**Kick-off: long-endurance twin-boom UAV**

Our customer is a start-up that lends out airborne radio cover after storms and at large events. Its first crews are trained and waiting, so the first aircraft must be one that they can rig, fly and mend themselves. They want a fixed-wing, twin-boom unmanned aircraft with wheels. We plan on 60 a year.

**What it must do**
- Carry up to 25 kg of radio equipment for seven hours, cruising at 90 km/h.
- Take off at no more than 90 kg, the limit of the crews' permit.
- Stay in the air at 80 km/h at full weight, flaps up.
- Use ordinary runways, and stop within 200 m of touching down at 80 km/h.
- Bear 3.8 g in flight and 3 g on landing, at 90 kg.

**What it must fit**
- Assembled: span up to 5.5 m, length up to 4 m.
- Taken apart for the van: nothing longer than 2.5 m.
- The antennas look straight down from inside the fuselage. No metal or carbon may lie under them, bar small fasteners.
- The payload is changed on the field without tools.
- The customer's avionics run on 7.4 V.
- Small airfields offer mains sockets and filling-station fuel, nothing else.

**Safety**
- Losing one battery or its wiring must leave all controls working.
- The crew must be able to stop the propulsion by hand on the ground and by radio in the air, with the controls still alive.

**Environment**
It stands in full sun at up to 40 °C between flights.

**Who makes it**
A joinery and plastics shop. It has no room or staff for laying up glass or carbon cloth, and 60 aircraft a year don't justify matched moulds.

## Design

## What 90 kg and seven hours demand

At 90 kg the aircraft weighs 883 N. The wing must lift 883 × 3.8 = 3,355 N, and the wheels take 883 × 3 = 2,649 N.

Assume a lift-to-drag ratio of 10. Drag is then 88 N, and 88 N × 25 m/s ÷ 0.6 propeller efficiency = 3.7 kW. Seven hours take 26 kWh.

At 80 km/h a wing of 2.74 m² needs a lift coefficient of 883 ÷ (0.61 × 22.2² × 2.74) = 1.07. A flat-bottomed section about 11.5% thick should give that without flaps. Chords of 640 mm at the centre and 420 mm at the panels' ends give this area on a 5.0 m span.

## Choices that shape the aircraft

| Question | Chosen | Alternative | Why it loses |
|---|---|---|---|
| Energy | Petrol, 27 litre tank | Batteries | 26 kWh at 200 Wh/kg is 130 kg |
| Engine | Behind the pod, between the booms | In the nose | It takes the payload's place ahead of the tank |
| Wing | 1.4 m centre, two panels | Two halves | 2.5 m each, plus 0.4 m of joiner |
| Booms | Split behind the wing | One piece with fin | 2.57 m long |
| Pod skin | Formed polyester | Aluminium sheet | It blocks the antennas |
| Wing skin | Phenolic laminate, bent hot | Formed polyester | Much less stiff at equal thickness |

The tank lies under the wing, so burning fuel moves the balance little. The payload, at 660 mm from the nose, balances the engine.

The propeller is 813 mm across and clears each boom by 166 mm. As the nose rises, the ventral fins' skids touch at about 9°, with the blade still some 39 mm off the ground.

## Carrying the wing's bending across the joint

Each panel and tip lifts about 1,130 N, centred 0.81 m out: 920 N m at the joint. A carbon tube, 40 mm outside and 34 mm inside, has a section modulus of 3,003 mm³, so it sees 306 MPa. It slides into an aluminium sleeve that lies against the centre spar.

Beyond the tube, carbon caps of 16 × 4 mm take over. At its end, 522 N m over 62 mm between caps gives 132 MPa. In the centre wing the pod bolts see about 1,655 N m. If the main spar's 12 × 6 mm caps bore all of it, they would see 350 MPa.

The plywood webs carry shear, and the skins carry air load and twist.

## Booms and tail

At 114 km/h the 0.54 m² tailplane can pull about 300 N. Half of that, 1.45 m behind the boom's rear bolt, is 217 N m. A 39 mm carbon tube with a modulus of 1,500 mm³ sees 145 MPa. Its bore takes the tail's 36 mm aluminium spigot. The boom shells are only a fairing that resists twist.

## Landing, steering and stopping

The main gear is one 8 mm bow of 7075. One wheel takes 1,324 N, 290 mm outside the bolts. Through the bolt holes the stress is 384 N m ÷ 1,195 mm³ = 321 MPa, against a yield near 480.

The nose wheel bears 180 N parked and 540 N at 3 g. It trails on an arm against a disc-spring stack, which reaches its stop at 650 N. Two plywood plates, 53 mm apart, hold the leg upright.

Each brake servo pulls 0.55 N m ÷ 28 mm = 20 N. The lever and ball ramp turn that into 190 N on the pads, or 6.5 N m a wheel. Both wheels give 148 N, 1.64 m/s², and a stop from 80 km/h in 150 m.

## What the servos must hold

Each surface is driven 1:1 by a standard servo. I take a hinge-moment coefficient of 0.6 per radian at full throw, at 90 km/h (flaps at 80).

| Axis | Needed, N m | Held continuously / stall, N m |
|---|---|---|
| Aileron, 20° | 0.7 | 0.85 / 3.1 |
| Flap, 35° | 0.7 | 0.85 / 3.1 |
| Each elevator half, 25° | 0.5 | 0.85 / 3.1 |
| Rudder, 25° | 0.3 | 0.55 / 2.0 |
| Steering, 90 N side force × 36 mm trail | 3.2 | 1.35 / 4.9 |

Steering reaches its need only for moments, which suits taxiing turns. The elevator's linkage would let each half go 48° up, where the servo's arm meets its cover, and 44° down; the autopilot keeps it to 25°. The hinges are 3 mm carbon pins, bonded at one end so that they can be drawn.

## What this shop can make, 60 times a year

| Pieces | Material | Process and what it asks |
|---|---|---|
| Wing, tail, fin and control skins | Phenolic laminate, 0.6 mm | Cut flat, bent hot: curved one way only |
| Pod halves, hatch | PET, 1.5 and 1.8 mm | Formed on one-sided tools, routed: draft up to the seam |
| Booms, tail cones | Copolyester, 0.9 mm | The same; no petrol reaches them |
| Cowl halves | PPSU | Formed; bears the cylinders' heat |
| Frames, ribs, webs | Plywood, 3 to 12 mm | Laser-cut, slotted so that they locate each other |
| Gear bearers, wing hard points | Beech | Milled or sawn, drilled |
| Tips, skids, servo covers | PA12 | Powder-printed: domed or ribbed |
| Gear bow | 7075-T6 | Laser-cut and bent |
| Nose leg | 42CrMo4, 7075-T6 | Sawn, milled, bent, ground |
| Tank | HDPE | Rotomoulded |

Engine, propeller, tyres, bearings, calipers, servos, avionics, carbon tubes and strips are bought.

## Power, leads and petrol

Two 7.4 V, 32 Ah packs stand beside the nose leg. Each has its own fuse, switch and ideal diode. At a mean 4 A either one lasts eight hours. A third pack feeds the ignition through a hand switch and a radio-operated switch in series.

Leads rise into the centre wing and run through the ribs. They meet plugs at the panel roots and boom joints, and couplers on top of the wing. All petrol stays behind a bulkhead. The tank stands in a drained bay of PET and wood.

## Building, rigging and mending

The plywood skeleton is built on a keel and bonded into one pod half; the other half closes it. Gear, engine, tank and trays follow. Wing panels are built up on their lower skins.

On the field, fourteen screws hold the wing, booms, tail and outer panels. With the wing off the tank lifts out, which frees the engine's screws and, once its foam pads are peeled off, the gear's nuts. Four slanted dogs and two spring latches hold the hatch.

## Check against the brief

| Target | Verdict |
|---|---|
| 25 kg payload within 90 kg | Room: missed, see below. Weight: to be weighed; by estimate 25 kg goes with about 23 litres, and a full tank leaves about 22 kg |
| Seven hours | To be tested; 26 kWh × 0.6 kg/kWh is about 21 litres |
| Cruise at 90 km/h | To be tested; pitch × 7,500 rpm is 114 km/h, so little more is available |
| Flight at 80 km/h | To be tested; needs a coefficient of 1.07 |
| Ordinary runways, stop in 200 m | To be tested; 150 m calculated |
| 3.8 g and 3 g | To be proof-loaded |
| Span up to 5.5 m, length up to 4 m | Met: 5.0 m, 3.5 m |
| Longest piece 2.5 m | Met: 2.2 m, a panel with its joiner |
| Clear view down | Met between the strap slots: plywood and PET; the leads run outside them |
| Payload change without tools | Met: hand latches, and slots for straps that come with the payload |
| 7.4 V | Met: all three packs give it, and the autopilot feeds the 5 V receivers and airspeed sensor |
| Mains and filling-station fuel | Met: the petrol has two-stroke oil mixed in, and each aircraft comes with a three-outlet mains charger, which at 10 A a pack fills them in about four hours |
| One battery lost | Met; the board and the autopilot remain single points |
| Propulsion stop | Met, both ways: either switch cuts only the ignition's pack, and the servos keep theirs |
| Sun at 40 °C | To be tested; the polyester is painted white |
| No lay-up or matched moulds | Met: the skins are formed on one-sided tools or bent |
| Crews rig, fly and mend it themselves | To be tried with them; how they patch a cracked skin has to be worked out first |

Weak spots, all still open:
- **Panel root.** The joiner hands its load to the spar within 200 mm. On 6 mm of plywood that would put about 13 MPa of shear on the web above the second rib's slot, close to what plywood bears. The rib itself passes on 920 N m ÷ 0.2 m = 4,600 N, which at 6 mm would be about 12 MPa. The trade asks for a margin of 1.5, so this rib is 12 mm thick, and a 6 mm doubler backs the web from the first rib to the third, for 6.5 MPa at most. Proof-load this first.
- **Balance.** It flies with 13 to 25 kg on the floor; lighter loads need ballast. Empty, only about 20 N rests on the nose wheel, so a light push on the tail tips it back. Ballast for parking must be worked out too, and the customer asked whether the crews can carry it.
- **Payload room.** The strap slots leave 119 mm between them, and the floor is clear for about 200 mm lengthwise. With 270 mm of headroom that is 6.4 litres, too little for 25 kg of radios. The floor must widen so that the slots can move outside its rails, with the leads beyond them and the avionics off this floor; the balance must then be worked out again.
- **Heat.** The plywood firewall and throttle plate may exceed their 130 °C beside the silencers. With petrol so close, the firewall is faced with 0.4 mm stainless steel over 3 mm of ceramic felt. The throttle plate needs such a facing too, and its servo, which bears less heat than wood, a shield: both are missed. Their shape has to be worked out before the first engine run, so that they clear the throttle rod, the petrol hose and the servo's lead, and don't crack at the engine's 125 Hz. Measure all three on that run.
- **Skins.** They are less tough than glass and epoxy. Knock sample panels before release, and thicken the laminate where it cracks.
- **Single points.** If the board or the autopilot fails, 90 kg may fall on a crowd. A second board and autopilot must be able to take over, which is missed: where they go, and what switches them over, has to be worked out. A lone elevator servo would be a third such point, so the elevator is split and each half has its own. Whether one half is enough to land with is to be tested.

## Cramped payload, bare throttle servo, lone autopilot

The model that follows lacks the wider payload floor, the heat protection for throttle plate and servo, and the second board and autopilot. All three hold up its release. Their weight comes off the fuel, which has only 23 − 21 = 2 litres to spare at full payload, so they must be weighed.

design.py (build123d, millimetres) builds the pieces and their assembly, and ends with product, the parts list, where each made piece names the folder of its shop programs. Part 1 of 5:

FILE: design.py
"""5000: a twin-boom pusher UAV. X runs along the port wing, Y aft from the nose, Z up."""

from contextlib import contextmanager
from functools import cache
from math import acos, atan, atan2, copysign, cos, degrees, hypot, pi, radians, sin, sqrt, tan

from build123d import *


# Spars, joiners and gear are sized for 90 kg at 3.8 g in flight and 3 g on landing
# It flies with 13 to 25 kg on the payload floor; a lighter load is made up with ballast under the floor's straps

# Pod, hatch, booms and tail cones curve both ways, which that sheet can't; they are formed in polyester: PET round the petrol, the lighter copolyester behind the wing
SKIN, SHELL, POD_WALL, HATCH_WALL, FAIRING_WALL, SEAM_DRAFT = 0.6, 0.9, 1.5, 1.8, 2.5, 0.04
BOND, BUTT = 0.1, 0.09  # glue lines: under a skin, and to each side of a seam
PLY_THIN, PLY, PLY_THICK, PLY_HEAVY, REAR_T = 3, 6, 9, 12, 4
FIREWALL_T = PLY_HEAVY
SIDES = (1, -1)  # port, starboard

# Pod, hatch and cowl
POD_HALF, POD_TOP, CHIN, BELLY, NOSE_Z, WAIST_Z = 175, 612, 264, 292, 388, 480
NOSE_PLAN, NOSE_CROWN, NOSE_CHIN = 600, 900, 330
POD_BAYS = (4, 14, 36, 100, 200, 320, 460, 600, 760, 880, 1030, 1160)
FIREWALL_Y, COWL_START, COWL_END, COWL_TOP, COWL_PLAY = 1490, 1476, 1750, 570, 0.4
TAIL_NARROWS, TAIL_RISES = 14, 30
CHEEK_X, CHEEK_Z, CHEEK_START, CHEEK_HALF, CHEEK_HIGH = 120, 503, 1190, 66, 52
COWL_ROWS = [(-32, 0, 0, 0, 1), (10, 0, 1, 0, 1), (60, 3, 5, 0, 1), (120, 12, 15, 2, 1), (180, 29, 33, 6, 1.05), (225, 49, 56, 11, 1.14), (265, 73, 88, 18, 1.24)]  # run; drawn in at side, belly and top; slant
SCOOP, SCOOP_ROWS = (34, 10), [(-31, 1, 0, 1), (60, 1, 2, 1), (120, 0.97, 12, 1.03), (170, 0.9, 30, 1.12), (215, 0.74, 56, 1.35), (252, 0.46, 84, 1.7)]  # how much wider and higher than the cheek; run, size, drawn in, slant
SEAM_Z, SEAM_SLOPE, HATCH_LENGTH, SEAM_GAP = 403, 7, 921, 0.6
FAIRING_EDGE = [(0, 994), (30, 991), (60, 983), (90, 967), (120, 939), (160, 896)]  # (x, y) where it ends on the wing

# Wing
TE_Y, WING_Z, ROOT_CHORD, TIP_CHORD, TE_SWEEP = 1555, 543, 640, 420, 2  # an outer panel's trailing edge sweeps back by so many degrees
CENTRE_HALF, PANEL, TIP_SPAN, DROOP, ROOT_GAP = 700, 1660, 140, 1, 0.2
CHORD_RISE = 0.033  # of the chord line over the flat underside, as on Clark Y
WING_UPPER, WING_FLAT = [(0.72, 0.168), (1, 0.095)], (0.315, 0.39)  # control points; the end of the straight run and a control point in line with it, in chords
TIP_HOOK, TIP_DROP, TIP_END, TIP_STATIONS = 45, 28, 0.08, (0, 0.15, 0.3, 0.45, 0.55, 0.65, 0.75, 0.8, 0.85, 0.9, 0.95, 1)  # how far its point lies aft and down, and what is left of the section there
TIP_WALL, TIP_FLANGE, TIP_SLANT = 1.2, 6, 52  # it stands aslant in the powder bed

# Control surfaces share one section: a round nose about the hinge, and a straight wedge
CONTROL_CHORD, CONTROL_R, COVE = 95, 11, 7
WEDGE = degrees(atan2(CONTROL_R - SKIN, CONTROL_CHORD))  # half the wedge's angle

# Booms and tail
BOOM_X, BOOM_Z, BOOM_HALF, BOOM_HIGH, BOOM_FULL = 615, 535, 42, 55, 2.8
BOOM_START, BOOM_NOSE, BOOM_OPEN_Y, BOOM_SPLIT, CONE_END, CONE_TAPER, CONE_IN = 930, 200, 1362, 2400, 3200, 440, (37, 33)
CANT, FIN_GAP = 14, 0.25  # the glue line at the fin skins' ends
FIN_ROOT, FIN_TIP = ((2733, 594), (3296, 594), 31), ((3221, 957), (3500, 985), 15)  # leading edge, trailing edge, fullness
NOTCH, VENTRAL_TIP = FIN_ROOT[1], ((3350, 322), (3456, 322), 9)  # the upright ventral fin's trailing edge runs straight up to the notch
VENTRAL_RAKE = (VENTRAL_TIP[1][0] - NOTCH[0]) / (NOTCH[1] - VENTRAL_TIP[1][1])
VENTRAL_ROOT, FIN_STUB = (((y, z), (NOTCH[0] + VENTRAL_RAKE * (NOTCH[1] - z), z), full) for y, z, full in ((2882, 484, 24), (2717, 582, 31)))
FIN_CAP = [(20, 1), (13, 0.9), (7, 0.7), (2.5, 0.42), (0, 0.14)]  # how far short of the tip, and thickness as a fraction
TAIL_TE, TAIL_Z, TAIL_CHORD, TAIL_FULL = 3110, 551, 440, 25

SEAM = Plane((0, 0, SEAM_Z), (1, 0, 0), (0, -sin(radians(SEAM_SLOPE)), cos(radians(SEAM_SLOPE))))
CENTRE = Location((0, TE_Y, WING_Z))
PANELS = {s: Location((s * (CENTRE_HALF + ROOT_GAP), TE_Y, WING_Z), (0, s * DROOP, 0)) for s in SIDES}
BOOMS = {s: Location((s * BOOM_X, 0, 0)) for s in SIDES}
TAIL = Location((0, TAIL_TE, TAIL_Z))

# Pod structure
FRAME_YS, FRAME_WIDTH, FLOOR_Z, BULKHEAD_T = (266, 536, 790, 962), 20, 320, PLY_THIN
RAIL, RAIL_X, FLOOR_HALF, PAYLOAD_Y = 15, 85, 100, 660
TRAY_YS, FLOOR_YS, TRAY_SCREW_YS, FLOOR_SCREW_YS = (270, 534), (538, 954), (295, 510), (565, 765, 935)
DECK_END, DOG_WIDTH, DOG_T, DOG_SLANT = 100, 9, 8, 35
DOGS = [(s * x, y) for x, y in ((35, 66), (163.5, 650)) for s in SIDES]
SADDLE_X, SADDLE_TENON, SILL_END, SPLICE_X, POD_KEEL_HIGH, POD_KEEL_LAP = 140, 16, 1060, 152, 9, 3
BARREL_D, BARREL_Z, SIDE_DUCT_X, SIDE_DUCT_ZS, GROMMET_D = 12, 510, 152, (416, 465), 6
BEARER_YS, BEARER_T, BEARER_HALF, DUCT_X, DUCT_Z, DUCT_D = (1300, 1385), 32, 120, 52, 308, 8
TANK_YS, TANK_ZS, TANK_HALF, TANK_WALL, TANK_RADII = (965, 1467), (326, 541), 138, 3, (55, 16, 10)  # 27 litres; it lifts out between the saddles
NECK_X, NECK_Y, NECK_Z, NECK_D, NECK_LENGTH, NECK_BORE, NECK_POCKET = 95, 1205, 505, 36, 16, 22, 70
STOPPER_TUBES, VENT_SLANT, CLUNK_D, CLUNK_Y = {"vent": (0, 6), "fill": (-5, -3), "feed": (5, -3)}, 30, 14, 1430
STRAP_YS, STRAP_WIDTH, STRAP_T, TANK_PAD_X, TANK_PAD_WIDTH = (1075, 1268), 25, 1.2, 45, 70
COWL_SCREW_Y, COWL_SCREW_ZS, INLET_Y, COWL_CORNER, COWL_DRAIN_Y = 1484, (392, 426), 1567, 4, 1505
COWL_TIE, COWL_TIE_Y, COWL_TIE_X = (40, 16), 1578, 11
SWITCH_YS, SWITCH_Z, SWITCH_DEPTH, PITOT_Y, PITOT_Z = (884, 912, 940), 472, 26, 850, 462
VENT_X, VENT_Y, FILLER_Y, FILLER_Z, UNION_AT, BRAKE_LEAD_Y = 108, 1215, 1200, 420, (-14, 398), 1225
FITTING_D, FITTING_NUT, ELBOW, DRAIN_D, DRAIN_X, DRAIN_YS = 8, 4, (16, 5), 6, 14, (972, 1200, 1415)

# Hatch latches
LATCH_Y, LATCH_X, LATCH_LENGTH, LATCH_HIGH, LATCH_T, LATCH_THROW = 720, 174.8, 70, 20, 1.5, 8
LATCH_SCREWS, LATCH_KNOB, LATCH_STUD, LATCH_PILOT = ((-21, -4.5), (29, -4.5)), (11, -4.5), (4, 5.1), 24
POST_D, POST_NECK, POST_FLANGE, POST_ZS = 6, 5, 9, (1.7, 2.6, 7.8, 8.6)  # shoulder, flange, groove and head of a latch post
LATCH_SPRING_OD, LATCH_SPRING_WIRE, LATCH_SPRING_COILS, LATCH_SPRING_FREE = 5, 0.6, 20, 20  # 5 N shut, 10 N open
LATCH_SPRING_FITTED = LATCH_KNOB[0] - LATCH_SCREWS[0][0] - POST_NECK

# Wing structure; y runs from the trailing edge
POD_BOLT_X, BLOCK, BLOCK_HIGHS = 151, (40, 24), (57, 27)
CENTRE_RIBS = {"Pod rib": (POD_BOLT_X - BLOCK[0] / 2 - PLY, PLY), "Sleeve rib": (290, PLY), "Bay rib": (436, PLY_THIN),
               "Boom rib": (BOOM_X - BLOCK[0] / 2 - PLY_THICK, PLY_THICK), "Joint rib": (CENTRE_HALF - PLY, PLY)}
PANEL_RIBS = [(0, PLY), (200, PLY_HEAVY), (401, PLY_THICK), (660, PLY_THIN), (900, PLY_THIN), (1110, PLY_THIN), (1380, PLY_THIN), (PANEL - PLY, PLY)]
SPAR_YS, SPAR_TOPS, SPAR_LAP, CAP_WIDTH, CAP_T = (-395, -230), (68.5, 44.7), 22, 16, 4  # at root and tip
REAR_SPAR_Y = -CONTROL_CHORD - 14
JOINER_Y, JOINER_Z, JOINER_D, JOINER_WALL, SLEEVE_D, SLEEVE_WALL, ENGAGED, LOCK_X, JOINER_LENGTH = -424, 34, 40, 3, 42, 0.9, 410, 396, 800
WEB_YS = (JOINER_Y + SLEEVE_D / 2 + BOND, JOINER_Y + SLEEVE_D / 2 + BOND + PLY_HEAVY)  # the centre spar's web lies against the sleeves
SECOND_YS, CENTRE_CAP_T = (-210, -210 + PLY), 6  # a second spar takes the rear bolts of pod and booms
CENTRE_SPARS = {"Centre spar": (WEB_YS, 66.7, SPAR_LAP), "Second spar": (SECOND_YS, 39.7, 16)}  # the web's faces, its top, and where it laps the ribs
STRINGER, CENTRE_STRINGER_YS = (3, 10), (-560, -508, -455, -330, -270)  # they keep the skins from buckling
CENTRE_STRINGERS = [((y,), up) for y in CENTRE_STRINGER_YS for up in SIDES]
PANEL_STRINGERS = [(ys, 1) for ys in ((-516, -281), (-324, -155), (-253, -113), (-182, -78))] + [(ys, -1) for ys in ((-500, -270), (-325, -186), (-257, -158))]  # y at root and tip
NOSE_STRIP, NOSE_STRIP_EDGE, RIB_RIM, WEB_HOLE, WEB_HOLE_PITCH = 4, 1, 15, 22, 50
TUBE_PLUG, TUBE_PLUG_THREAD, JOINER_PLUG_DS = 14, 13, (JOINER_D - 2 * BOND, JOINER_D - 2 * JOINER_WALL - 2 * BOND)
DOWELS, DOWEL_D, DOWEL_LENGTH = ((-570, 29), (-150, 16)), 8, 24
LOOM_YS, LOOM_Z, LOOM_HOLE, RISER_X, RISER_Y, RISER_Z, EXIT_Y, CROSSING_X = (-250, -147), 20, 16, 26, -611, 32, -128, 655
PLUG_NOSE, PLUG_PLAY = (11, 8), 0.4
POD_BOLTS = ((WEB_YS[0] - BLOCK[1] / 2, 100), (SECOND_YS[1] + BLOCK[1] / 2, 70))  # y and length; each hard point lies against a spar's web
BOOM_BOLTS = ((WEB_YS[1] + BLOCK[1] / 2, 70), (SECOND_YS[0] - BLOCK[1] / 2, 40))
RING_YS = (TE_Y + POD_BOLTS[0][0], BEARER_YS[0] + (BEARER_T + PLY_HEAVY) / 2, TE_Y + POD_BOLTS[1][0])  # middles of the pod's frames under the wing
FLAP_X, FLAP_LENGTH, AILERON_X, AILERON_LENGTH, ELEVATOR_X, ELEVATOR_LENGTH = 350, 696, 1178, 956, 289, 572  # the elevator is in two halves
LAMP_X, LAMP_Y, LAMP_Z = 92, -160, 2

# Boom and tail structure
BOOM_DECK_YS, BOOM_FORMER_YS, TAIL_FORMER_YS, YOKE_OFFSET = (940, 1562), (1660, 2010, 2350), (BOOM_SPLIT + PLY + 0.4, 2620), 17
DECK_WINDOWS, SEAM_STRIP, SEAM_STRIP_YS = ((22, 985, 1140), (29, 1212, 1298), (29, 1368, 1548)), 16, (1366, 2386)  # half width, from, to
BOOM_SPAR_YS, BOOM_SPAR_D, BOOM_SPAR_Z = (1100, BOOM_SPLIT - PLY_HEAVY), 39, BOOM_Z - 29  # a carbon tube carries the tail, and takes its spigot
SPIGOT_YS, SPIGOT_D, SPIGOT_WALL, BOOM_LOOM_Z = (2196, 3028), 36, 0.8, BOOM_Z + 20
COUPLER, COUPLER_Y = (16, 36, 7), -48
KEEL_END, KEEL_TENON, TAIL_BOLT_YS, TAIL_LOOM_Y = 3015, 14, (-365, -165), -240
TAIL_SPAR_Y, TAIL_SPAR_HALF, TAIL_CAP_T, TAIL_STRINGER_Y, TAIL_RIB_XS = -295, 22.1, 3, -200, (110, 350)
FIN_SPAR, FIN_RIB_ZS = ((2872, 596), (3262, 930)), (678, 860)  # (y, z) of the spar's ends
FIN_SPAR_WINDOWS = ((59, 54, 36), (128, 62, 32), (272, 70, 24), (346, 58, 20), (462, 70, 14))  # along the spar, length, width
FIN_FRAME_FOOT, FRAME_TENON, RIB_TENON, FIN_FRAME_HOLES = 478, 26, 10, ((558, 30), (600, 34), (647, 36), (698, 22))  # z and diameter
RUDDER_AT, RUDDER_LENGTH, RUDDER_SERVO_AT = 181, 334, 75  # along the fin's trailing edge
VENTRAL_SPAR, CAP_PLUG, CAP_POINT, TRAILING_STRIP, CONE_STRIP = ((3026, 482), (3356, 354)), 6, 4, (5, 22, 250), 200  # a trailing strip: from, to, length
ROOT_RIB_WINDOWS = ((2810, 70, 32), (2950, 100, 44), (3090, 100, 22))  # y, length, width

# Standard servo (40 x 20 case, holes on 48 x 10, 25-tooth spline) and its linkage
SERVO_HOLES = [(x, y) for x in (-14, 34) for y in (-5, 5)]
ARM, ARM_TOP, ROD, RUDDER_ROD, BALL_Z = 28, 17, 80, 90, 4.5
SERVO_X, SERVO_Z = 5, 10 + SKIN - CONTROL_R
COVER_Y, COVER_SIZE, COVER_SCREWS = 10 - ROD, (66, 76), [(x, s * y) for x, y in ((-28.5, 29), (0, 34.7), (28.5, 29)) for s in SIDES]
COVER_T, COVER_RIB, COVER_RIB_Y = 1.2, (47, 3, 10), 29
HORN_X, HORN_YS, G10 = SERVO_X + ARM_TOP - 3, (3, 33), 3
HINGE_PIN, HINGE_SLOT, HINGE_RELIEF, HINGE_END = 3, 3.6, 3, 12

# Main gear
AXLE_Y, MAIN_R, MAIN_WIDTH = 1374, 88, 44
LEG_FACE = -48  # the leg's outer face, from the wheel's middle
BOW_T, BOW_FLAT, BOW_YS, BOW_FOOT, PAD_T, BOW_BOLT_X = 8, 50, (1274, 1404), 28, 6, 38
GEAR_SPACER = (22, 10)  # through pad and skin, so that the bolts clamp metal and beech
BOW_BENDS, BOW_STRAIGHT = ((12, 64), (46, 290), (32, 64)), 9  # angle and inside radius
BOW_EDGE = 0.5  # its cut edges are broken
BRACKET_T, BRACKET_PIN_X, CALIPER_HOLES = 6, 19, ((46, -11), (46, 11))
DISC_D, DISC_T, DISC_BORE, DISC_CIRCLE, SPOKES, BRAKE_PLAY = 100, 2, 29, 39, 5, 0.3
# Each brake has a servo and a Bowden cable. 0.55 N m pulls 20 N; lever and ball ramp give 15:1, or 190 N on the pads after losses: 6.5 N m a wheel, 0.17 g at 90 kg
PAD_X, BRAKE_LEVER, RAMP_LEAD, LEVER_ZS, CABLE_STOP, BRAKE_SERVO_Y, BOWDEN = 43, 24, 10, (-40, -37), (18, 26), 936, (1.2, 4)
BRAKE_TURN = 360 * BRAKE_PLAY / RAMP_LEAD
BRAKE_PULL = BRAKE_TURN * BRAKE_LEVER / ARM
MAIN_HUB = dict(rim=61, seat=57, half=16, boss=24, back=-24, bearing=(12, 17.1, 28, 8), web=3, spoke=11)  # 6001 bearings
NOSE_HUB = dict(rim=41, seat=38, half=11.5, boss=14, back=-11.5, bearing=(8, 12.5, 22, 7), web=3, spoke=8)  # 608 bearings
HUB_FLANGE, HUB_RIM, SEAT_PRESS = 2.5, 3, 0.01  # bearing seats M7

# Nose leg; heights run up the strut from its foot
NOSE_AXLE_Y, NOSE_R, NOSE_WIDTH, RAKE = 144, 58, 32, 5
STRUT_D = 20
STRUT_WALL, STRUT_LENGTH, JOURNAL_D = 1.8, 225, 19.9  # ground where it turns: the bushes close to 20 as they are pressed in
KNUCKLE_D, KNUCKLE_HIGH, PIVOT, PIVOT_D, LUG_T, LINK_T = 27, 15, (-26, 7.5), 8, 14, 6
PIN_D, PIN_PRESS, PIN_PLAY = 4, 0.03, 0.05
TRAIL, TRAIL_LENGTH, TRAIL_WIDTH, CROWN, LINK_PIN, LINK_LENGTH = 26, 130, 28, 62, (7, -36), 62
TRAIL_OUTLINE = [(-9, 8), (7.5, 8), (7.5, -4), (3, -11), (3, -17), (13, -30), (13, -CROWN), (-11, -CROWN), (-11, -30)]
TRAIL_SLOT, LUG_SLOT, TRAIL_SWING, FORK_SCREW_YS = 45, 17, 15.4, (-5, 5)
FORK_INSIDE, FORK_T, FORK_WIDTH, FORK_R = 41, 4, 20, 9
STROKE, PISTON_ZS = 7, (-8, 16)
# Disc springs DIN 2093 A 16, 34 nested pairs, 73.1 free: 230 to 1800 N, which is 115 to 650 N at the wheel; it bears 180 N parked
SPRING_OD, SPRING_BORE, SPRING_FITTED = 16, 8.2, 72.2
COLLAR_ZS, COLLAR_D, BUSH_D = (131, 143), 30, 23
SLEEVE_ZS, SLEEVE_OD, FLANGE_D, FLANGE_T, FLANGE_CIRCLE, FLANGE_SCREWS, TILLER_T = (144.5, 208), 29, 52, 6, 41, 3, 15

# Engine: 170 cc opposed twin with a 32 x 10 inch propeller
THRUST_Z, STANDOFF_D, STANDOFF_LENGTH, STANDOFF_THREAD, STANDOFF_FLATS = 507, 18, 40, 14, (16, 10)
PROP_Y, PROP_R, PROP_PITCH, PROP_HUB, PROP_WASHER = 1760, 406.5, 254, 26, 4
ENGINE_BOLTS = [(s * 45, z) for s in SIDES for z in (THRUST_Z + 20, THRUST_Z - 50)]
CYLINDER_YS, EXHAUST_X, EXHAUST_Z, PROP_CIRCLE = {1: 1626, -1: 1608}, 76, 459, 34
CARB_Y, CARB_Z, THROTTLE_X, IGNITION_Z = 1600, 425, 20, 358
# Cooling: two scoops of 26 cm2 and the slot behind the wing fill the cowl; the baffle lets the air out through the fins only, to the outlet round the hub
BAFFLE_Y, BAFFLE_T, BAFFLE_PLAY, BAFFLE_XS, BAFFLE_HALF, BAFFLE_LIP, BAFFLE_LEAD = 1660, 1, 1.5, (56, 138), 28, 17, (-30, 420)
BAFFLE_SCREWS = [(a * 35, THRUST_Z + b * 35) for a in SIDES for b in SIDES]
FELT_T, FACING_T, FACING_INSET = 3, 0.4, 4  # stainless steel over ceramic felt keeps the silencers' heat off the firewall
FACING_SCREWS = [(s * x, z) for x, z in ((110, 345), (120, 490)) for s in SIDES]
CRANKCASE_R, TAILPIPE_D, TAILPIPE_AT, TAILPIPE_END = 42, 18, (-12, -32), 1752

# Avionics
BATTERY, BATTERY_Y, BOARD, BOARD_AT, BOARD_HOLES, BOARD_LIFT = (46, 138, 116), 297, (150, 76, 1.6), (0, 884), (140, 66), 6
NOSE_PACK = (60, 42)  # from the nose strut: a servo pack stands to each side of it
FUSE, FUSE_X, FUSE_Y, UNITS_Y = (26, 24, 24), 77, 360, 800
BOARD_SOCKETS = {"pack A": (-42, -27), "pack B": (42, -27), "autopilot": (0, -31), "port wing": (40, 29), "starboard wing": (-40, 29), "port tail": (12, 29), "starboard tail": (-14, 29),
                 "steering": (-66, 14), "throttle": (-52, 14), "port brake": (66, 14), "starboard brake": (52, 14)}


# ---------------------------------------------------------------- outer bodies
def swell(run, length, power=2.0):
    """A rounded nose: 0 at its tip, 1 from length on."""
    return sqrt(1 - (1 - min(run / length, 1)) ** power)


def ease(value, start, end):
    t = min(max((value - start) / (end - start), 0), 1)
    return t * t * (3 - 2 * t)


def oval(y, half, low, waist, top, above, below, x=0):
    """A closed section across Y; above and below say how full it is (2 is an ellipse). Its halves keep their draft up to the seam."""
    points, count = [], 12
    for k in range(count + 1):
        c, s = sin(pi * k / count), -cos(pi * k / count)
        high, power = (top - waist, above) if s > 0 else (waist - low, below)
        r = (abs(c) ** power + abs(s) ** power) ** (-1 / power)
        points.append((half * r * c, waist + (high - SEAM_DRAFT * half * r * c * (1 - r * c) ** 2) * r * s))
    run = points[1][0]
    return Wire([Edge.make_spline([Vector(x + side * u, y, z) for u, z in points[::side]], [Vector(k, 0, SEAM_DRAFT) * run * side for k in SIDES], parameters=list(range(count + 1)), scale=False) for side in SIDES])


def pod_row(y, wall):
    run, aft = y - wall, ease(y, 1100, 1750)
    half = (POD_HALF - wall) * swell(run, NOSE_PLAN - wall, 2.2) - TAIL_NARROWS * aft
    low = NOSE_Z - (NOSE_Z - CHIN - wall) * swell(run, NOSE_CHIN - wall, 3.2) + (BELLY - CHIN) * ease(y, 100, 1090) + TAIL_RISES * ease(y, 1405, 1650)
    top = NOSE_Z + (POD_TOP - NOSE_Z - wall) * swell(run, NOSE_CROWN - wall, 3.0) - (POD_TOP - COWL_TOP) * ease(y, 900, 1400)
    waist = NOSE_Z + (WAIST_Z - NOSE_Z) * ease(y, 0, 1000)
    return y, half, low, waist, top, 2.1 + 0.5 * ease(y, 200, 950) + 1.3 * ease(y, 850, 1350), 2.4 + 1.4 * ease(y, 0, 800)


@cache
def pod_body(wall=0.0):
    stations = [wall + run for run in (0.2, 2, 7, 16, 30, 50)] + [85, 130, 190, 260, 345, 435, 530, 620, 700, 790, 900, 1000, 1095, 1190, 1280, 1350, 1405, 1455, FIREWALL_Y + 10]
    lofts, ends = [Solid.make_loft([oval(*pod_row(y, wall)) for y in stations]) for _ in range(2)], [0, *(wall + run for run in POD_BAYS), COWL_END]
    cap, *bays = (lofts[k % 2].intersect(slab(-300, 300, *ends[k:k + 2], 0, 800)).solid() for k in range(len(ends) - 1))
    return cap.fuse(*bays)


def cheek_section(y, size, wall, grown=(0, 0)):
    half, high = (CHEEK_HALF + grown[0]) * size - wall, (CHEEK_HIGH + grown[1]) * size - wall
    return oval(y, half, CHEEK_Z - high, CHEEK_Z, CHEEK_Z + high, 2.6, 2.6, CHEEK_X)


@cache
def cheek_body(wall=0.0):
    length = FIREWALL_Y + 5 - CHEEK_START
    return Solid.make_loft([cheek_section(CHEEK_START + length * k / 4, size, wall) for k, size in enumerate((0.55, 0.78, 0.92, 0.98, 1))])


@cache
def pod_side(wall=0.0):
    """The pod with the fairing that leads to the port cylinder's cheek."""
    return pod_body(wall).fuse(cheek_body(wall))


@cache
def cowl_side(wall=0.0):
    """The cowl with the scoop over the port cylinder, whose lip stands off the pod's cheek."""
    _, half, low, waist, top, above, below = pod_row(COWL_START, -POD_WALL - COWL_PLAY)
    hull = Solid.make_loft([oval(FIREWALL_Y + run, half - a - wall * k, low + b + wall * k, waist, top - c - wall, above, below - run / 600) for run, a, b, c, k in COWL_ROWS])
    scoop = Solid.make_loft([cheek_section(FIREWALL_Y + run, size, wall * k, SCOOP).translate((-shift, 0, 0)) for run, size, shift, k in SCOOP_ROWS])
    return hull.fuse(scoop)


def boom_section(y, wall, wide=1.0, high=1.0):
    rise, full = (BOOM_HIGH - wall) * high, BOOM_FULL + wall / BOOM_HALF
    return oval(y, (BOOM_HALF - wall) * wide, BOOM_Z - rise, BOOM_Z, BOOM_Z + rise, full, full)


@cache
def boom_body(wall=0.0):
    runs = [0.3 + 240 * (k / 14) ** 1.8 for k in range(15)]
    sections = [boom_section(BOOM_START + wall + run, wall, *[swell(run, BOOM_NOSE - wall, 3.0)] * 2) for run in runs]
    return Solid.make_loft(sections).fuse(Solid.extrude(Face(sections[-1]), (0, BOOM_SPLIT - BOOM_START - runs[-1] + 10, 0)))


def raised(points):
    """The same curve with one more control point."""
    return [points[0], *[tuple(q + (p - q) * k / len(points) for p, q in zip(a, b)) for k, (a, b) in enumerate(zip(points, points[1:]), 1)], points[-1]]


def inset(points, wall):
    """An aerofoil's control polygon, from the trailing edge over the top and back, moved in by wall."""
    if not wall:
        return points
    legs, upper, lower = [], points[1:6], points[5:10]
    while 0 < wall < 2 and len(upper) < 15:  # a thin skin keeps its thickness round the nose
        upper, lower = raised(upper), raised(lower)
    points = [points[0], *upper, *lower[1:], points[-1]]
    for (a, b), (c, d) in zip(points, points[1:]):
        length = hypot(c - a, d - b)
        u, v = (d - b) / length, (a - c) / length
        legs.append((u, v, u * a + v * b + wall))
    moved = []
    for (x, y), (a, b, e), (c, d, f) in zip(points, legs[-1:] + legs, legs):
        cross = a * d - b * c
        moved.append(((e * d - b * f) / cross, (a * f - e * c) / cross) if abs(cross) > 1e-6 else (x + c * wall, y + d * wall))
    return moved + moved[:1]


def aerofoil(points, spans=1):
    """From its control points: a straight run, two curves that meet at the nose, and a straight run back."""
    points, nose = [Vector(p) for p in points], len(points) // 2
    curves = [Edge.make_bezier(*side) for side in (points[1:nose + 1], points[nose:-1])]
    edges = [Edge.make_line(*points[:2]), *[c.trim(k / spans, (k + 1) / spans) if spans > 1 else c for c in curves for k in range(spans)], Edge.make_line(*points[-2:])]
    return Wire(edges + ([Edge.make_line(points[-1], points[0])] if points[-1] != points[0] else []))


def chord_at(x):
    return ROOT_CHORD + (TIP_CHORD - ROOT_CHORD) * x / PANEL


def swept(x):
    return x * tan(radians(TE_SWEEP))


def wing_section(x, chord, wall=0.0, spans=1):
    upper = [(s * chord, 2 * SKIN + z * chord) for s, z in [(s, s * tan(radians(2 * WEDGE))) for s in (0, *WING_FLAT)] + WING_UPPER]
    lower = [(chord, SKIN + CHORD_RISE * chord), (chord, 0.012 * chord), (0.95 * chord, 0), (0.86 * chord, 0), (0.75 * chord, 0), (0, 0)]
    return aerofoil([(x, -s, z) for s, z in inset(upper + lower, wall)], spans)


def panel_section(x, wall=0.0):
    return Pos(0, swept(x)) * wing_section(x, chord_at(x), wall)


@cache
def centre_body(wall=0.0):
    return Solid.make_loft([wing_section(s * (CENTRE_HALF + 10), ROOT_CHORD, wall) for s in SIDES], ruled=True)


@cache
def panel_body(wall=0.0):
    return Solid.make_loft([panel_section(x, wall) for x in (-10, PANEL + 10)], ruled=True)


def even_foil(chord, straight, slope, full, wall, high=1.0, skin=SKIN):
    """Control points of a symmetric section, measured forward from its trailing edge."""
    rest = chord - straight
    side = [(0, 0), (straight, straight * slope), (straight + 0.2 * rest, (straight + 0.2 * rest) * slope), (straight + 0.65 * rest, full), (chord, 0.55 * full)]
    side = [(s, skin + h * high) for s, h in side]
    return inset(side + [(chord, 0)] + [(s, -h) for s, h in side[::-1]], wall)


def tail_section(x, wall=0.0):
    return aerofoil([(x, -s, z) for s, z in even_foil(TAIL_CHORD, TAIL_CHORD / 2, tan(radians(WEDGE)), TAIL_FULL, wall)])


@cache
def tail_body(wall=0.0):
    return Solid.extrude(Face(tail_section(-BOOM_X - 10, wall)), (2 * BOOM_X + 20, 0, 0))


def lean(z):
    """How far the fin stands outboard of the boom's middle."""
    return tan(radians(CANT)) * max(z - NOTCH[1], 0)


def fin_point(y, z):
    return Vector(lean(z), y, z)


FIN_EDGE = (fin_point(*FIN_TIP[1]) - fin_point(*FIN_ROOT[1])).normalized()
FIN_NORMAL = Vector(cos(radians(CANT)), 0, -sin(radians(CANT)))
FIN_AFT = FIN_EDGE.cross(FIN_NORMAL)


def fin_section(root, tip, wall, short, high=1.0):
    """The section that lies short of the tip by so much (None: at the root)."""
    t = 0 if short is None else 1 - short / abs(tip[1][1] - root[1][1])
    nose, edge = (fin_point(*a) + (fin_point(*b) - fin_point(*a)) * t for a, b in zip(root[:2], tip[:2]))
    chord, along = (nose - edge).length, (nose - edge).normalized()
    slope = tan(radians(WEDGE)) * along.cross(FIN_EDGE).length
    full, sweep = root[2] + (tip[2] - root[2]) * t, along.cross((fin_point(*tip[0]) - fin_point(*root[0])).normalized()).length
    points = even_foil(chord - wall * (1 / sweep - 1), chord * (0.45 if root is VENTRAL_ROOT else 0.61), slope, full, wall, high, SKIN if root is FIN_ROOT else SHELL)
    skew = tan(radians(WEDGE)) * FIN_AFT.X
    return aerofoil([edge + along * s + Vector(h / (FIN_NORMAL.X + copysign(1, h) * skew), 0, 0) for s, h in points], 3)


@cache
def fin_blade(wall=0.0):
    return Solid.make_loft([fin_section(FIN_ROOT, FIN_TIP, wall, short) for short in ((FIN_TIP[1][1] - NOTCH[1] + 8, 8) if wall else (None, FIN_CAP[0][0] + FIN_GAP))], ruled=True)


@cache
def ventral_blade(wall=0.0):
    """From the skid up through the tail cone to the fin's root."""
    lower = [fin_section(VENTRAL_ROOT, VENTRAL_TIP, wall, short) for short in (8 if wall else FIN_CAP[0][0] + BOND, 65, 115, None)]
    return Solid.make_loft(lower + [fin_section(FIN_STUB, FIN_ROOT, wall, short) for short in (None, -12 if wall else FIN_GAP)], ruled=True)


@cache
def tail_cone(wall=0.0):
    stations = [BOOM_SPLIT - 10 + (CONE_END - BOOM_SPLIT + 10) * k / 12 for k in range(13)]
    taper = [max(1 - (CONE_END - y) / CONE_TAPER, 0) ** 2.5 for y in stations]
    return Solid.make_loft([boom_section(y, wall, 1 - CONE_IN[0] * t / (BOOM_HALF - wall), 1 - CONE_IN[1] * t / (BOOM_HIGH - wall)) for y, t in zip(stations, taper)])


@cache
def cone_body(wall=0.0):
    return ventral_blade(wall).fuse(tail_cone(wall))


# ---------------------------------------------------------------- shared geometry
BOTTOM = (Align.CENTER, Align.CENTER, Align.MIN)
TOP = (Align.CENTER, Align.CENTER, Align.MAX)
LEADING_Y, LEADING_Z = TE_Y - ROOT_CHORD, WING_Z + SKIN + CHORD_RISE * ROOT_CHORD


def chord_plane(sweep=0):
    return Plane((0, 0, SKIN), z_dir=(-CHORD_RISE * tan(radians(sweep)), CHORD_RISE, 1))


def slab(x0, x1, y0, y1, z0, z1):
    return Solid.make_box(x1 - x0, y1 - y0, z1 - z0, Plane((x0, y0, z0)))


def rod(d, start, way, length):
    return Solid.make_cylinder(d / 2, length, Plane(start, z_dir=way))


def patch(x0, x1, y0, y1, radius=0):
    face = Face(Wire.make_polygon([(x0, y0), (x1, y0), (x1, y1), (x0, y1)]))
    return face.fillet_2d(radius, face.vertices()) if radius else face


def across(y):
    """The plane of a frame's aft face; its thickness runs forward."""
    return Plane.XZ.offset(-y)


def flat(shape, plane):
    """A section, or a body's cut on the plane, in that plane's own coordinates."""
    face = Face(shape) if isinstance(shape, Wire) else shape.intersect(Face.make_rect(9000, 9000, plane)).faces().sort_by(SortBy.AREA)[-1]
    face = plane.to_local_coords(face)
    return face if face.normal_at().Z > 0 else -face


def corners_of(section):
    """A cut-out's corners (y, z) round an aerofoil."""
    runs = [edge.positions([ease(k, 0, 24) for k in range(24 if edge.geom_type != GeomType.LINE else 1)]) for edge in section.order_edges()]
    return [(p.Y, p.Z) for run in runs for p in run]


def opposite(part):
    with BuildPart() as piece:
        add(part.mirror(Plane.YZ))
    return piece.part


def hinge_xs(length):
    count = max(3, round(length / 300) + 2)
    return [(length - 2 * HINGE_END) * (k / (count - 1) - 0.5) for k in range(count)]


def wing_hinge(x):
    return Rot(0, 0, copysign(TE_SWEEP, x)) * Pos(x, -CONTROL_CHORD, CONTROL_R)


HINGE_AHEAD = hypot(CONTROL_CHORD, CONTROL_R - SKIN)
TAIL_HINGE = Pos(0, -HINGE_AHEAD, 0) * Rot(WEDGE, 0, 0)
ELEVATOR_HINGES = {s: TAIL_HINGE * Pos(s * ELEVATOR_X, 0, 0) for s in SIDES}


def fin_hinge(along, side=1):
    """The rudder's hinge frame; its flat side, which carries the servo, looks inboard."""
    hand = lambda v: Vector(side * v.X, v.Y, v.Z)
    origin = fin_point(*FIN_ROOT[1]) + FIN_EDGE * along - FIN_AFT * HINGE_AHEAD
    return Plane(hand(origin), hand(FIN_EDGE) * -side, hand(FIN_NORMAL)).location * Rot(WEDGE, 0, 0)


def rudder_station(side=1):
    """The rudder's servo lies further ahead of its hinge than the others."""
    return fin_hinge(RUDDER_SERVO_AT, side) * Pos(0, ROD - RUDDER_ROD)


def routed(opening, reach):
    """What a router takes out round an opening, as far as reach to both its sides."""
    return Solid.extrude(opening.translate(-Vector(reach)), Vector(reach) * 2)


def cover_window(hinge, reach=(0, 0, 4)):
    wide, long = (size / 2 + 0.4 for size in COVER_SIZE)
    return routed(hinge * Pos(0, COVER_Y, SKIN / 2 - CONTROL_R) * patch(-wide, wide, -long, long, 5), reach)


# ---------------------------------------------------------------- pod
@cache
def pod_half():
    seam = [SEAM.from_local_coords((0, y, 0)) for y in (HATCH_LENGTH, -5)]
    corner = seam[0].Y - (LEADING_Z - seam[0].Z) * tan(radians(SEAM_SLOPE))
    with BuildPart() as piece:
        with BuildSketch(Plane.YZ.offset(BUTT)):
            Polygon((-5, 200), (FIREWALL_Y, 200), (FIREWALL_Y, WING_Z + 5), (LEADING_Y + 10, LEADING_Z + 0.5), (corner, LEADING_Z + 0.5), *[(p.Y, p.Z) for p in seam], align=None)
            add(Pos(TE_Y, WING_Z) * flat(wing_section(0, ROOT_CHORD, -0.5), Plane.YZ), mode=Mode.SUBTRACT)
        extrude(amount=250)
        add(pod_side(), mode=Mode.INTERSECT)
        add(pod_side(POD_WALL), mode=Mode.SUBTRACT)
        add([rod(d, at, way, 40) for d, at, way in BELLY_HOLES], mode=Mode.SUBTRACT)
        add([rod(3.2, SEAM.from_local_coords((150, LATCH_Y + y, z)), (1, 0, 0), 40) for y, z in LATCH_SCREWS], mode=Mode.SUBTRACT)
        add([rod(3.2, (120, COWL_SCREW_Y, z), (1, 0, 0), 70) for z in COWL_SCREW_ZS], mode=Mode.SUBTRACT)
    return piece.part


def fitting_place(start, out, barb):
    """Where a line from inside leaves the pod: Z is square to the skin, and X as near to barb as that allows."""
    at, normal = max(pod_body().find_intersection_points(Axis(start, out)), key=lambda hit: hit[0].dot(Vector(out)))
    return Plane(at, normal.cross(Vector(barb)).cross(normal), normal).location


FILLER, VENT = fitting_place((0, FILLER_Y, FILLER_Z), (1, 0, 0), (0, 0, 1)), fitting_place((VENT_X, VENT_Y, FLOOR_Z), (0, 0, -1), (0, -1, 0))


def make_port_pod_half():
    with BuildPart() as piece:
        add(pod_half())
        with BuildSketch(Plane.YZ):  # switches and pitot mast
            with Locations(*[(y, SWITCH_Z) for y in SWITCH_YS]):
                Circle(12.2 / 2)
            with Locations((PITOT_Y, PITOT_Z)):
                Circle(6.2 / 2)
        extrude(amount=250, mode=Mode.SUBTRACT)
        add([at * rod(FITTING_D + 0.2, (0, 0, -5), (0, 0, 1), 10) for at in (FILLER, VENT)], mode=Mode.SUBTRACT)
    return piece.part


def make_starboard_pod_half():
    return opposite(pod_half())


def hatch_body(wall=0.0):
    return SEAM.location.inverse() * pod_body(wall)


def make_hatch():
    with BuildPart() as piece:
        add(slab(-200, 200, -20, HATCH_LENGTH - SEAM_GAP, SEAM_GAP, 250))
        add(hatch_body(), mode=Mode.INTERSECT)
        add(hatch_body(HATCH_WALL), mode=Mode.SUBTRACT)
        add(rod(3.2, (-200, LATCH_Y + LATCH_STUD[0], LATCH_STUD[1]), (1, 0, 0), 400), mode=Mode.SUBTRACT)
    return piece.part


def seam_frame(wall, low, end, open_to, slot, pilots):
    """A plywood ring along the hatch seam, with slots for the dogs and pilot holes for the latch."""
    plane = SEAM.offset(low + PLY_THICK)
    with BuildPart() as piece:
        with BuildSketch(Plane.XY.offset(low)):
            add(flat(pod_body(wall + BOND), plane))
            add(patch(-200, 200, 8, end), mode=Mode.INTERSECT)
            add(flat(pod_body(FRAME_WIDTH), plane).intersect(patch(-200, 200, DECK_END, open_to)), mode=Mode.SUBTRACT)
            add([patch(x - slot[0] / 2, x + slot[0] / 2, y + slot[1], y + slot[2]) for x, y in DOGS], mode=Mode.SUBTRACT)
        extrude(amount=PLY_THICK)
        add([rod(2.2, (s * LATCH_X, LATCH_Y + y, z), (-s, 0, 0), LATCH_PILOT) for y, z in pilots for s in SIDES], mode=Mode.SUBTRACT)
    return piece.part


def make_hatch_sill():
    """Runs on under the saddles; spliced to them, it is the pod's upper longeron."""
    return seam_frame(POD_WALL, -PLY_THICK, SILL_END, SILL_END + 5, (DOG_T + 0.5, -0.4, DOG_WIDTH + PLY_THICK * tan(radians(DOG_SLANT)) + 0.3), LATCH_SCREWS)


def make_hatch_rim():
    return seam_frame(HATCH_WALL, SEAM_GAP, HATCH_LENGTH - 2, HATCH_LENGTH - 20, (DOG_T + BOND, -4.05, DOG_WIDTH + 4.05), [LATCH_STUD])


def make_hatch_dog():
    """Slants aft under the sill: the hatch can't lift without sliding forward, nor slide without lifting at its latches"""
    depth = PLY_THICK + 7
    run = depth * tan(radians(DOG_SLANT))
    with BuildPart() as piece:
        with BuildSketch():
            Polygon((run, -depth), (run + DOG_WIDTH, -depth), (DOG_WIDTH, 0), (DOG_WIDTH + 4, 0), (DOG_WIDTH + 4, SEAM_GAP + PLY_THICK), (-4, SEAM_GAP + PLY_THICK), (-4, 0), (0, 0), align=None)
        extrude(amount=DOG_T / 2, both=True)
    return piece.part


def make_latch():
    half, high = LATCH_LENGTH / 2, LATCH_HIGH / 2
    with BuildPart() as piece:
        with BuildSketch() as plate:
            Polygon((-half, -high), (half, -high), (half, high), (0, high), (0, 1), (-half, 1), align=None)
            fillet(plate.vertices(), 1)
            with Locations(*[(y - LATCH_THROW / 2, z) for y, z in LATCH_SCREWS]):
                SlotOverall(LATCH_THROW + POST_D, POST_D + 0.3, mode=Mode.SUBTRACT)
            with Locations(LATCH_KNOB):
                Circle((POST_D + BOND) / 2, mode=Mode.SUBTRACT)
            with Locations((0, LATCH_STUD[1])):
                SlotOverall(2 * LATCH_STUD[0] + 4, 3.2, mode=Mode.SUBTRACT)
        extrude(amount=LATCH_T / 2, both=True)
    return piece.part


def make_latch_post():
    """Two guide each latch and let its screws be tight; a third is brazed in as its knob. The spring hooks into their grooves."""
    radii = [d / 2 for d in (POST_D, POST_FLANGE, POST_NECK, POST_FLANGE)]
    steps = [(r, z) for r, *ends in zip(radii, (0, *POST_ZS), POST_ZS) for z in ends]
    return turned([(3.2 / 2, 0), *steps, (3.2 / 2, POST_ZS[-1])])


def make_latch_spring():
    return tube(LATCH_SPRING_OD, LATCH_SPRING_WIRE, 0, LATCH_SPRING_FITTED)


def make_wing_fairing():
    with BuildPart() as piece:
        with BuildSketch(Plane.XY.offset(LEADING_Z + 1.5)):
            with BuildLine():
                edge = Spline(*[(-x, y) for x, y in FAIRING_EDGE[:0:-1]], *FAIRING_EDGE)
                Polyline(edge @ 1, (0, 800), edge @ 0)
            make_face()
        extrude(amount=100)
        add(SEAM.location * slab(-200, 200, HATCH_LENGTH, HATCH_LENGTH + 180, 0, 200), mode=Mode.INTERSECT)
        add(pod_body(), mode=Mode.INTERSECT)
        add(pod_body(FAIRING_WALL), mode=Mode.SUBTRACT)
        add(CENTRE * centre_body(-0.2), mode=Mode.SUBTRACT)
    return piece.part


def frame_outline(y, thick, wall=POD_WALL + 1.6 * BOND):
    """What fits inside the pod at both faces of a frame."""
    a, b = pod_row(y - thick, wall), pod_row(y, wall)
    return flat(oval(y, min(a[1], b[1]), max(a[2], b[2]), b[3], min(a[4], b[4]), a[5], a[6]), across(y))


def sill_z(y, below=0):
    return SEAM_Z + y * tan(radians(SEAM_SLOPE)) - below / cos(radians(SEAM_SLOPE))


def keel_lap(y):
    """The height at which a frame sits in the keel's notch."""
    return pod_row(y, POD_WALL)[2] + POD_KEEL_HIGH - POD_KEEL_LAP


def longeron_notches(y, above=RAIL):
    """Where keel and floor rails pass a frame."""
    keel, rail = PLY_HEAVY / 2 + BOND, RAIL / 2 + BOND
    return [patch(-keel, keel, 200, keel_lap(y))] + [patch(s * RAIL_X - rail, s * RAIL_X + rail, FLOOR_Z - RAIL, FLOOR_Z + above) for s in SIDES]


def bay_frame(y):
    with BuildPart() as piece:
        with BuildSketch():
            add(frame_outline(y, PLY))
            add(patch(-200, 200, 200, sill_z(y - PLY, PLY_THICK)), mode=Mode.INTERSECT)
            add(frame_outline(y, PLY, FRAME_WIDTH).intersect(patch(-200, 200, FLOOR_Z, 700)), mode=Mode.SUBTRACT)
            add(longeron_notches(y), mode=Mode.SUBTRACT)
        extrude(amount=PLY)
    return piece.part


def make_nose_frame():
    return bay_frame(FRAME_YS[0])


def make_front_bay_frame():
    return bay_frame(FRAME_YS[1])


def make_rear_bay_frame():
    return bay_frame(FRAME_YS[2])


def make_wing_frame():
    """Shuts the tank bay off from the electrics; only its top corners, where sill and saddles pass, are open."""
    y = FRAME_YS[3]
    with BuildPart() as piece:
        with BuildSketch():
            add([patch(-200, 200, 200, sill_z(y - BULKHEAD_T, PLY_THICK)), patch(-SADDLE_X, SADDLE_X, 200, WING_Z)])
            add(frame_outline(y, BULKHEAD_T), mode=Mode.INTERSECT)
            add(longeron_notches(y, 2 * BOND), mode=Mode.SUBTRACT)
            with Locations(*[(s * DUCT_X, DUCT_Z) for s in SIDES]):
                Circle(GROMMET_D / 2, mode=Mode.SUBTRACT)
        extrude(amount=BULKHEAD_T)
    return piece.part


SADDLE_Z, SHELF_HALF = WING_Z - PLY_THICK, RAIL_X + RAIL / 2
RAIL_YS = (FRAME_YS[0] - PLY, BEARER_YS[0] - BEARER_T / 2)


def ring_frame(middle, bolted=True):
    """A U round the tank, bonded to the skin all round. It carries the gear's bearers, and hangs from the wing bolts by barrel nuts."""
    y = middle + PLY_HEAVY / 2
    with BuildPart() as piece:
        with BuildSketch():
            if y > CHEEK_START:
                add(flat(cheek_body(POD_WALL + BOND), across(y - PLY_HEAVY)))
                mirror(about=Plane.YZ)
            add(frame_outline(y, PLY_HEAVY))
            add(patch(-200, 200, 200, SADDLE_Z), mode=Mode.INTERSECT)
            add(patch(-SADDLE_X, SADDLE_X, TANK_ZS[0] - 2, 700, TANK_RADII[0] + 2), mode=Mode.SUBTRACT)
            add(patch(-SHELF_HALF - BOND, SHELF_HALF + BOND, FLOOR_Z, 700), mode=Mode.SUBTRACT)
            if y < RAIL_YS[1]:
                add(longeron_notches(y), mode=Mode.SUBTRACT)
                with Locations(*[(s * DUCT_X, DUCT_Z) for s in SIDES]):
                    Circle(DUCT_D / 2, mode=Mode.SUBTRACT)
            with Locations(*[(-SIDE_DUCT_X, z) for z in SIDE_DUCT_ZS], *[(SIDE_DUCT_X, SIDE_DUCT_ZS[0])] * (y > NECK_Y)):  # leads to starboard, fuel to port
                Circle(DUCT_D / 2, mode=Mode.SUBTRACT)
            if bolted:
                with Locations(*[(s * POD_BOLT_X, BARREL_Z) for s in SIDES]):
                    Circle((BARREL_D + BOND) / 2, mode=Mode.SUBTRACT)
        extrude(amount=PLY_HEAVY / 2, both=True)
        if bolted:
            add([rod(6.6, (s * POD_BOLT_X, BARREL_Z - BARREL_D, 0), (0, 1, 0), 50) for s in SIDES], mode=Mode.SUBTRACT)
    return piece.part


def make_front_bolt_frame():
    return ring_frame(RING_YS[0])


def make_gear_frame():
    return ring_frame(RING_YS[1], False)


def make_rear_bolt_frame():
    return ring_frame(RING_YS[2])


def make_pod_keel():
    """Backs the belly's seam, and spaces the frames by its notches."""
    inside = flat(pod_body(POD_WALL), Plane.YZ.offset(PLY_HEAVY / 2))
    frames = [*zip(FRAME_YS, (PLY, PLY, PLY, BULKHEAD_T)), (RING_YS[0] + PLY_HEAVY / 2, PLY_HEAVY)]
    with BuildPart() as piece:
        with BuildSketch():
            add(inside)
            add(patch(*RAIL_YS, 200, FLOOR_Z), mode=Mode.INTERSECT)
            add(Pos(0, POD_KEEL_HIGH) * inside, mode=Mode.SUBTRACT)
            add([patch(y - thick - BOND, y + BOND, keel_lap(y), FLOOR_Z) for y, thick in frames], mode=Mode.SUBTRACT)
        extrude(amount=PLY_HEAVY / 2, both=True)
    return piece.part


def make_sill_splice():
    front, back = FRAME_YS[3] - BULKHEAD_T, SEAM.from_local_coords((0, SILL_END - 12, 0)).Y
    with BuildPart() as piece:
        with BuildSketch():
            Polygon((front, sill_z(front)), (back, sill_z(back)), (back, SADDLE_Z), (front, SADDLE_Z), align=None)
        extrude(amount=PLY_HEAVY)
    return piece.part


IGNITION_SCREWS = [(s * 42, IGNITION_Z) for s in SIDES]

def make_firewall():
    with BuildPart() as piece:
        with BuildSketch():
            add(flat(cheek_body(POD_WALL + BOND), across(FIREWALL_Y - FIREWALL_T)))
            mirror(about=Plane.YZ)
            add(frame_outline(FIREWALL_Y, FIREWALL_T))
            add(patch(-200, 200, 200, WING_Z), mode=Mode.INTERSECT)
            add([patch(*sorted((s * (SADDLE_X - BOND), s * (SADDLE_X + SADDLE_TENON + BOND))), SADDLE_Z, 600) for s in SIDES], mode=Mode.SUBTRACT)
            with Locations(*ENGINE_BOLTS):
                Circle(6.6 / 2, mode=Mode.SUBTRACT)
            with Locations(*IGNITION_SCREWS, *FACING_SCREWS):
                Circle(2.2 / 2, mode=Mode.SUBTRACT)
            with Locations(UNION_AT):
                Circle((FITTING_D + 0.2) / 2, mode=Mode.SUBTRACT)
            with Locations(*[(-SIDE_DUCT_X, z) for z in SIDE_DUCT_ZS]):
                Circle(GROMMET_D / 2, mode=Mode.SUBTRACT)
            add(patch(THROTTLE_X - PLY_THICK - BOND, THROTTLE_X, CARB_Z - 12, CARB_Z + 12.1), mode=Mode.SUBTRACT)
        extrude(amount=FIREWALL_T)
        add([rod(2.2, (s * 145, z, FIREWALL_Y - COWL_SCREW_Y), (s, 0, 0), 40) for z in COWL_SCREW_ZS for s in SIDES], mode=Mode.SUBTRACT)
    return piece.part


def firewall_layer(thick):
    """Covers the firewall's aft face, round all that stands on it."""
    with BuildPart() as piece:
        with BuildSketch():
            add(flat(cheek_body(FACING_INSET), across(FIREWALL_Y - FIREWALL_T)))
            mirror(about=Plane.YZ)
            add(frame_outline(FIREWALL_Y, FIREWALL_T, FACING_INSET))
            add(patch(-200, 200, 200, WING_Z - 1), mode=Mode.INTERSECT)
            add(patch(THROTTLE_X - PLY_THICK - 1, THROTTLE_X + 1, CARB_Z - 20, CARB_Z + 20), mode=Mode.SUBTRACT)
            with Locations((0, IGNITION_Z)):
                Rectangle(72, 48, mode=Mode.SUBTRACT)
                SlotOverall(98, 16, mode=Mode.SUBTRACT)
            for d, spots in ((STANDOFF_D + 1, ENGINE_BOLTS), (17, [UNION_AT]), (GROMMET_D + 5, [(-SIDE_DUCT_X, z) for z in SIDE_DUCT_ZS]), (3.2, FACING_SCREWS)):
                with Locations(*spots):
                    Circle(d / 2, mode=Mode.SUBTRACT)
        extrude(amount=thick)
    return piece.part


def make_firewall_facing():
    return firewall_layer(FACING_T)


def make_wing_saddle():
    """The wing's seat and the pod's upper longeron; the bolts pass through it into the frames."""
    with BuildPart() as piece:
        with BuildSketch():
            add(flat(pod_side(POD_WALL), Plane.XY.offset(WING_Z)))
            add(patch(SADDLE_X, 200, FRAME_YS[3] - BULKHEAD_T, FIREWALL_Y - FIREWALL_T), mode=Mode.INTERSECT)
            add(patch(SADDLE_X, SADDLE_X + SADDLE_TENON, RING_YS[2], FIREWALL_Y))
            with Locations(*[(POD_BOLT_X, TE_Y + y) for y, _ in POD_BOLTS]):
                Circle(6.6 / 2, mode=Mode.SUBTRACT)
        extrude(amount=PLY_THICK / 2, both=True)
    return piece.part


def make_bearer():
    """Has a flat seat for each of the gear's spacers."""
    seat = GEAR_SPACER[0] / 2 + 6
    with BuildPart() as piece:
        with BuildSketch():
            add(frame_outline(BEARER_YS[1] + BEARER_T / 2, BEARER_T, POD_WALL + 0.7 * BOND))
            add(patch(-BEARER_HALF, BEARER_HALF, 200, FLOOR_Z), mode=Mode.INTERSECT)
            add([patch(s * BOW_BOLT_X - seat, s * BOW_BOLT_X + seat, 200, BOW_TOP + GEAR_SPACER[1], 5.5) for s in SIDES], mode=Mode.SUBTRACT)
        extrude(amount=BEARER_T / 2, both=True)
        add([rod(10.1, (s * BOW_BOLT_X, FLOOR_Z, 0), (0, -1, 0), 40) for s in SIDES], mode=Mode.SUBTRACT)
    return piece.part


def make_floor_rail():
    with BuildPart() as piece:
        with BuildSketch(across(RAIL_YS[1])):
            Rectangle(RAIL, RAIL)
        extrude(amount=RAIL_YS[1] - RAIL_YS[0])
        with Locations(*[(0, y) for y in TRAY_SCREW_YS + FLOOR_SCREW_YS]):
            Hole(2.2 / 2)
    return piece.part


BATTERY_HALF = BATTERY[1] / 2


def make_equipment_tray():
    with BuildPart() as piece:
        with BuildSketch():
            add(patch(-FLOOR_HALF, FLOOR_HALF, *TRAY_YS, 8))
            with Locations(*[(s * RAIL_X, y) for s in SIDES for y in TRAY_SCREW_YS]):
                Circle(3.2 / 2, mode=Mode.SUBTRACT)
            with Locations(*[(s * (BATTERY_HALF + 2.5), BATTERY_Y) for s in SIDES]):
                Rectangle(5, STRAP_WIDTH + 2, mode=Mode.SUBTRACT)
        extrude(amount=PLY)
    return piece.part


def make_payload_floor():
    with BuildPart() as piece:
        with BuildSketch():
            add(patch(-FLOOR_HALF, FLOOR_HALF, *FLOOR_YS, 8))
            with Locations(*[(s * RAIL_X, y) for s in SIDES for y in FLOOR_SCREW_YS]):
                Circle(3.2 / 2, mode=Mode.SUBTRACT)
            with Locations(BOARD_AT), GridLocations(*BOARD_HOLES, 2, 2):
                Circle((TEE_NUTS[3][0] + BOND) / 2, mode=Mode.SUBTRACT)
            with Locations((0, PAYLOAD_Y)), GridLocations(124, 120, 2, 2):  # for the payload's straps
                Rectangle(5, STRAP_WIDTH + 2, mode=Mode.SUBTRACT)
            for s in SIDES:
                add(servo_cutout(Pos(s * (DUCT_X - ARM), BRAKE_SERVO_Y) * Rot(0, 0, 90 - 90 * s)), mode=Mode.SUBTRACT)
        extrude(amount=PLY)
    return piece.part


def neck_pocket(wall):
    """Sinks the neck into the tank's port shoulder."""
    half = NECK_POCKET / 2 + wall
    with BuildPart(mode=Mode.PRIVATE) as pocket:
        with BuildSketch(Plane.YZ.offset(NECK_X - wall)):
            add(patch(NECK_Y - half, NECK_Y + half, NECK_Z - half, 600, 12 + wall))
        extrude(amount=60, taper=-3)
        fillet(pocket.edges().group_by(Axis.X)[0], 6 + wall)
    return pocket.part


def tank_body(wall=0.0):
    with BuildPart() as body:
        with BuildSketch(across(TANK_YS[1] - wall)) as section:
            add(patch(wall - TANK_HALF, TANK_HALF - wall, TANK_ZS[0] + wall, TANK_ZS[1] - wall))
            fillet(section.vertices().group_by(Axis.Y)[0], TANK_RADII[0] - wall)
            fillet(section.vertices().group_by(Axis.Y)[-1], TANK_RADII[1] - wall)
        extrude(amount=TANK_YS[1] - TANK_YS[0] - 2 * wall)
        fillet([e for f in body.faces().filter_by(Plane.XZ) for e in f.edges()], TANK_RADII[2] - wall)
        outside = body.part.shell()
        add(neck_pocket(wall), mode=Mode.SUBTRACT)
        fillet([e for e in body.edges(Select.NEW) if outside.distance_to(e @ 0.5) < 0.01], 6 - wall)
        add(rod(NECK_D - 2 * wall, (NECK_X - wall, NECK_Y, NECK_Z), (1, 0, 0), NECK_LENGTH))
        fillet(body.edges(Select.LAST).sort_by(Axis.X)[-1], 6 - wall)
    return body.part


def make_fuel_tank():
    with BuildPart() as piece:
        add(tank_body())
        add(tank_body(TANK_WALL), mode=Mode.SUBTRACT)
        add(rod(NECK_BORE, (NECK_X, NECK_Y, NECK_Z), (1, 0, 0), 30), mode=Mode.SUBTRACT)
    return piece.part


def make_tank_shelf():
    with BuildPart() as piece:
        with BuildSketch():
            add(patch(-SHELF_HALF, SHELF_HALF, FRAME_YS[3], FIREWALL_Y - FIREWALL_T))
            with Locations(*[(s * BOW_BOLT_X, y) for s in SIDES for y in BEARER_YS]):
                Circle(12, mode=Mode.SUBTRACT)
        extrude(amount=PLY_THIN)
    return piece.part


def make_tank_pad():
    with BuildPart() as piece:
        with BuildSketch():
            add(patch(-TANK_PAD_WIDTH / 2, TANK_PAD_WIDTH / 2, TANK_YS[0] + 12, TANK_YS[1] - 12, 5))
        extrude(amount=TANK_ZS[0] - FLOOR_Z - PLY_THIN)
    return piece.part


def cowl_tie_place(up):
    """Inside the cowl's top (1) or bottom (-1) seam."""
    skin = Plane(skin_at(cowl_side(POD_WALL), COWL_TIE[0] / 2, COWL_TIE_Y, up))
    return Plane((0, COWL_TIE_Y, skin.origin.Z), (1, 0, 0), (0, skin.z_dir.Y, skin.z_dir.Z))


def make_cowl_tie():
    """Joins the cowl's halves under their seam"""
    with BuildPart() as piece:
        with BuildSketch():
            RectangleRounded(*COWL_TIE, 2)
            with GridLocations(2 * COWL_TIE_X, 0, 2, 1):
                Circle(2.4 / 2, mode=Mode.SUBTRACT)
        extrude(amount=DOG_T)
    return piece.part


@cache
def make_port_cowl_half():
    with BuildPart() as piece:
        with BuildSketch(Plane.YZ.offset(BOND)):
            add(patch(COWL_START, COWL_END, 200, 700))
            add(patch(1400, INLET_Y, WING_Z - 1, 800, COWL_CORNER), mode=Mode.SUBTRACT)  # clears the wing, and lets cooling air in
        extrude(amount=250)
        add(cowl_side(), mode=Mode.INTERSECT)
        add(cowl_side(POD_WALL), mode=Mode.SUBTRACT)
        add(rod(DRAIN_D, (DRAIN_X, COWL_DRAIN_Y, BELLY - 5), (0, 0, 1), 30), mode=Mode.SUBTRACT)
        add([cowl_tie_place(up).location * rod(3.2, (COWL_TIE_X, 0, -3), (0, 0, 1), 8) for up in SIDES], mode=Mode.SUBTRACT)
        add([rod(3.2, (120, COWL_SCREW_Y, z), (1, 0, 0), 70) for z in COWL_SCREW_ZS], mode=Mode.SUBTRACT)
    return piece.part
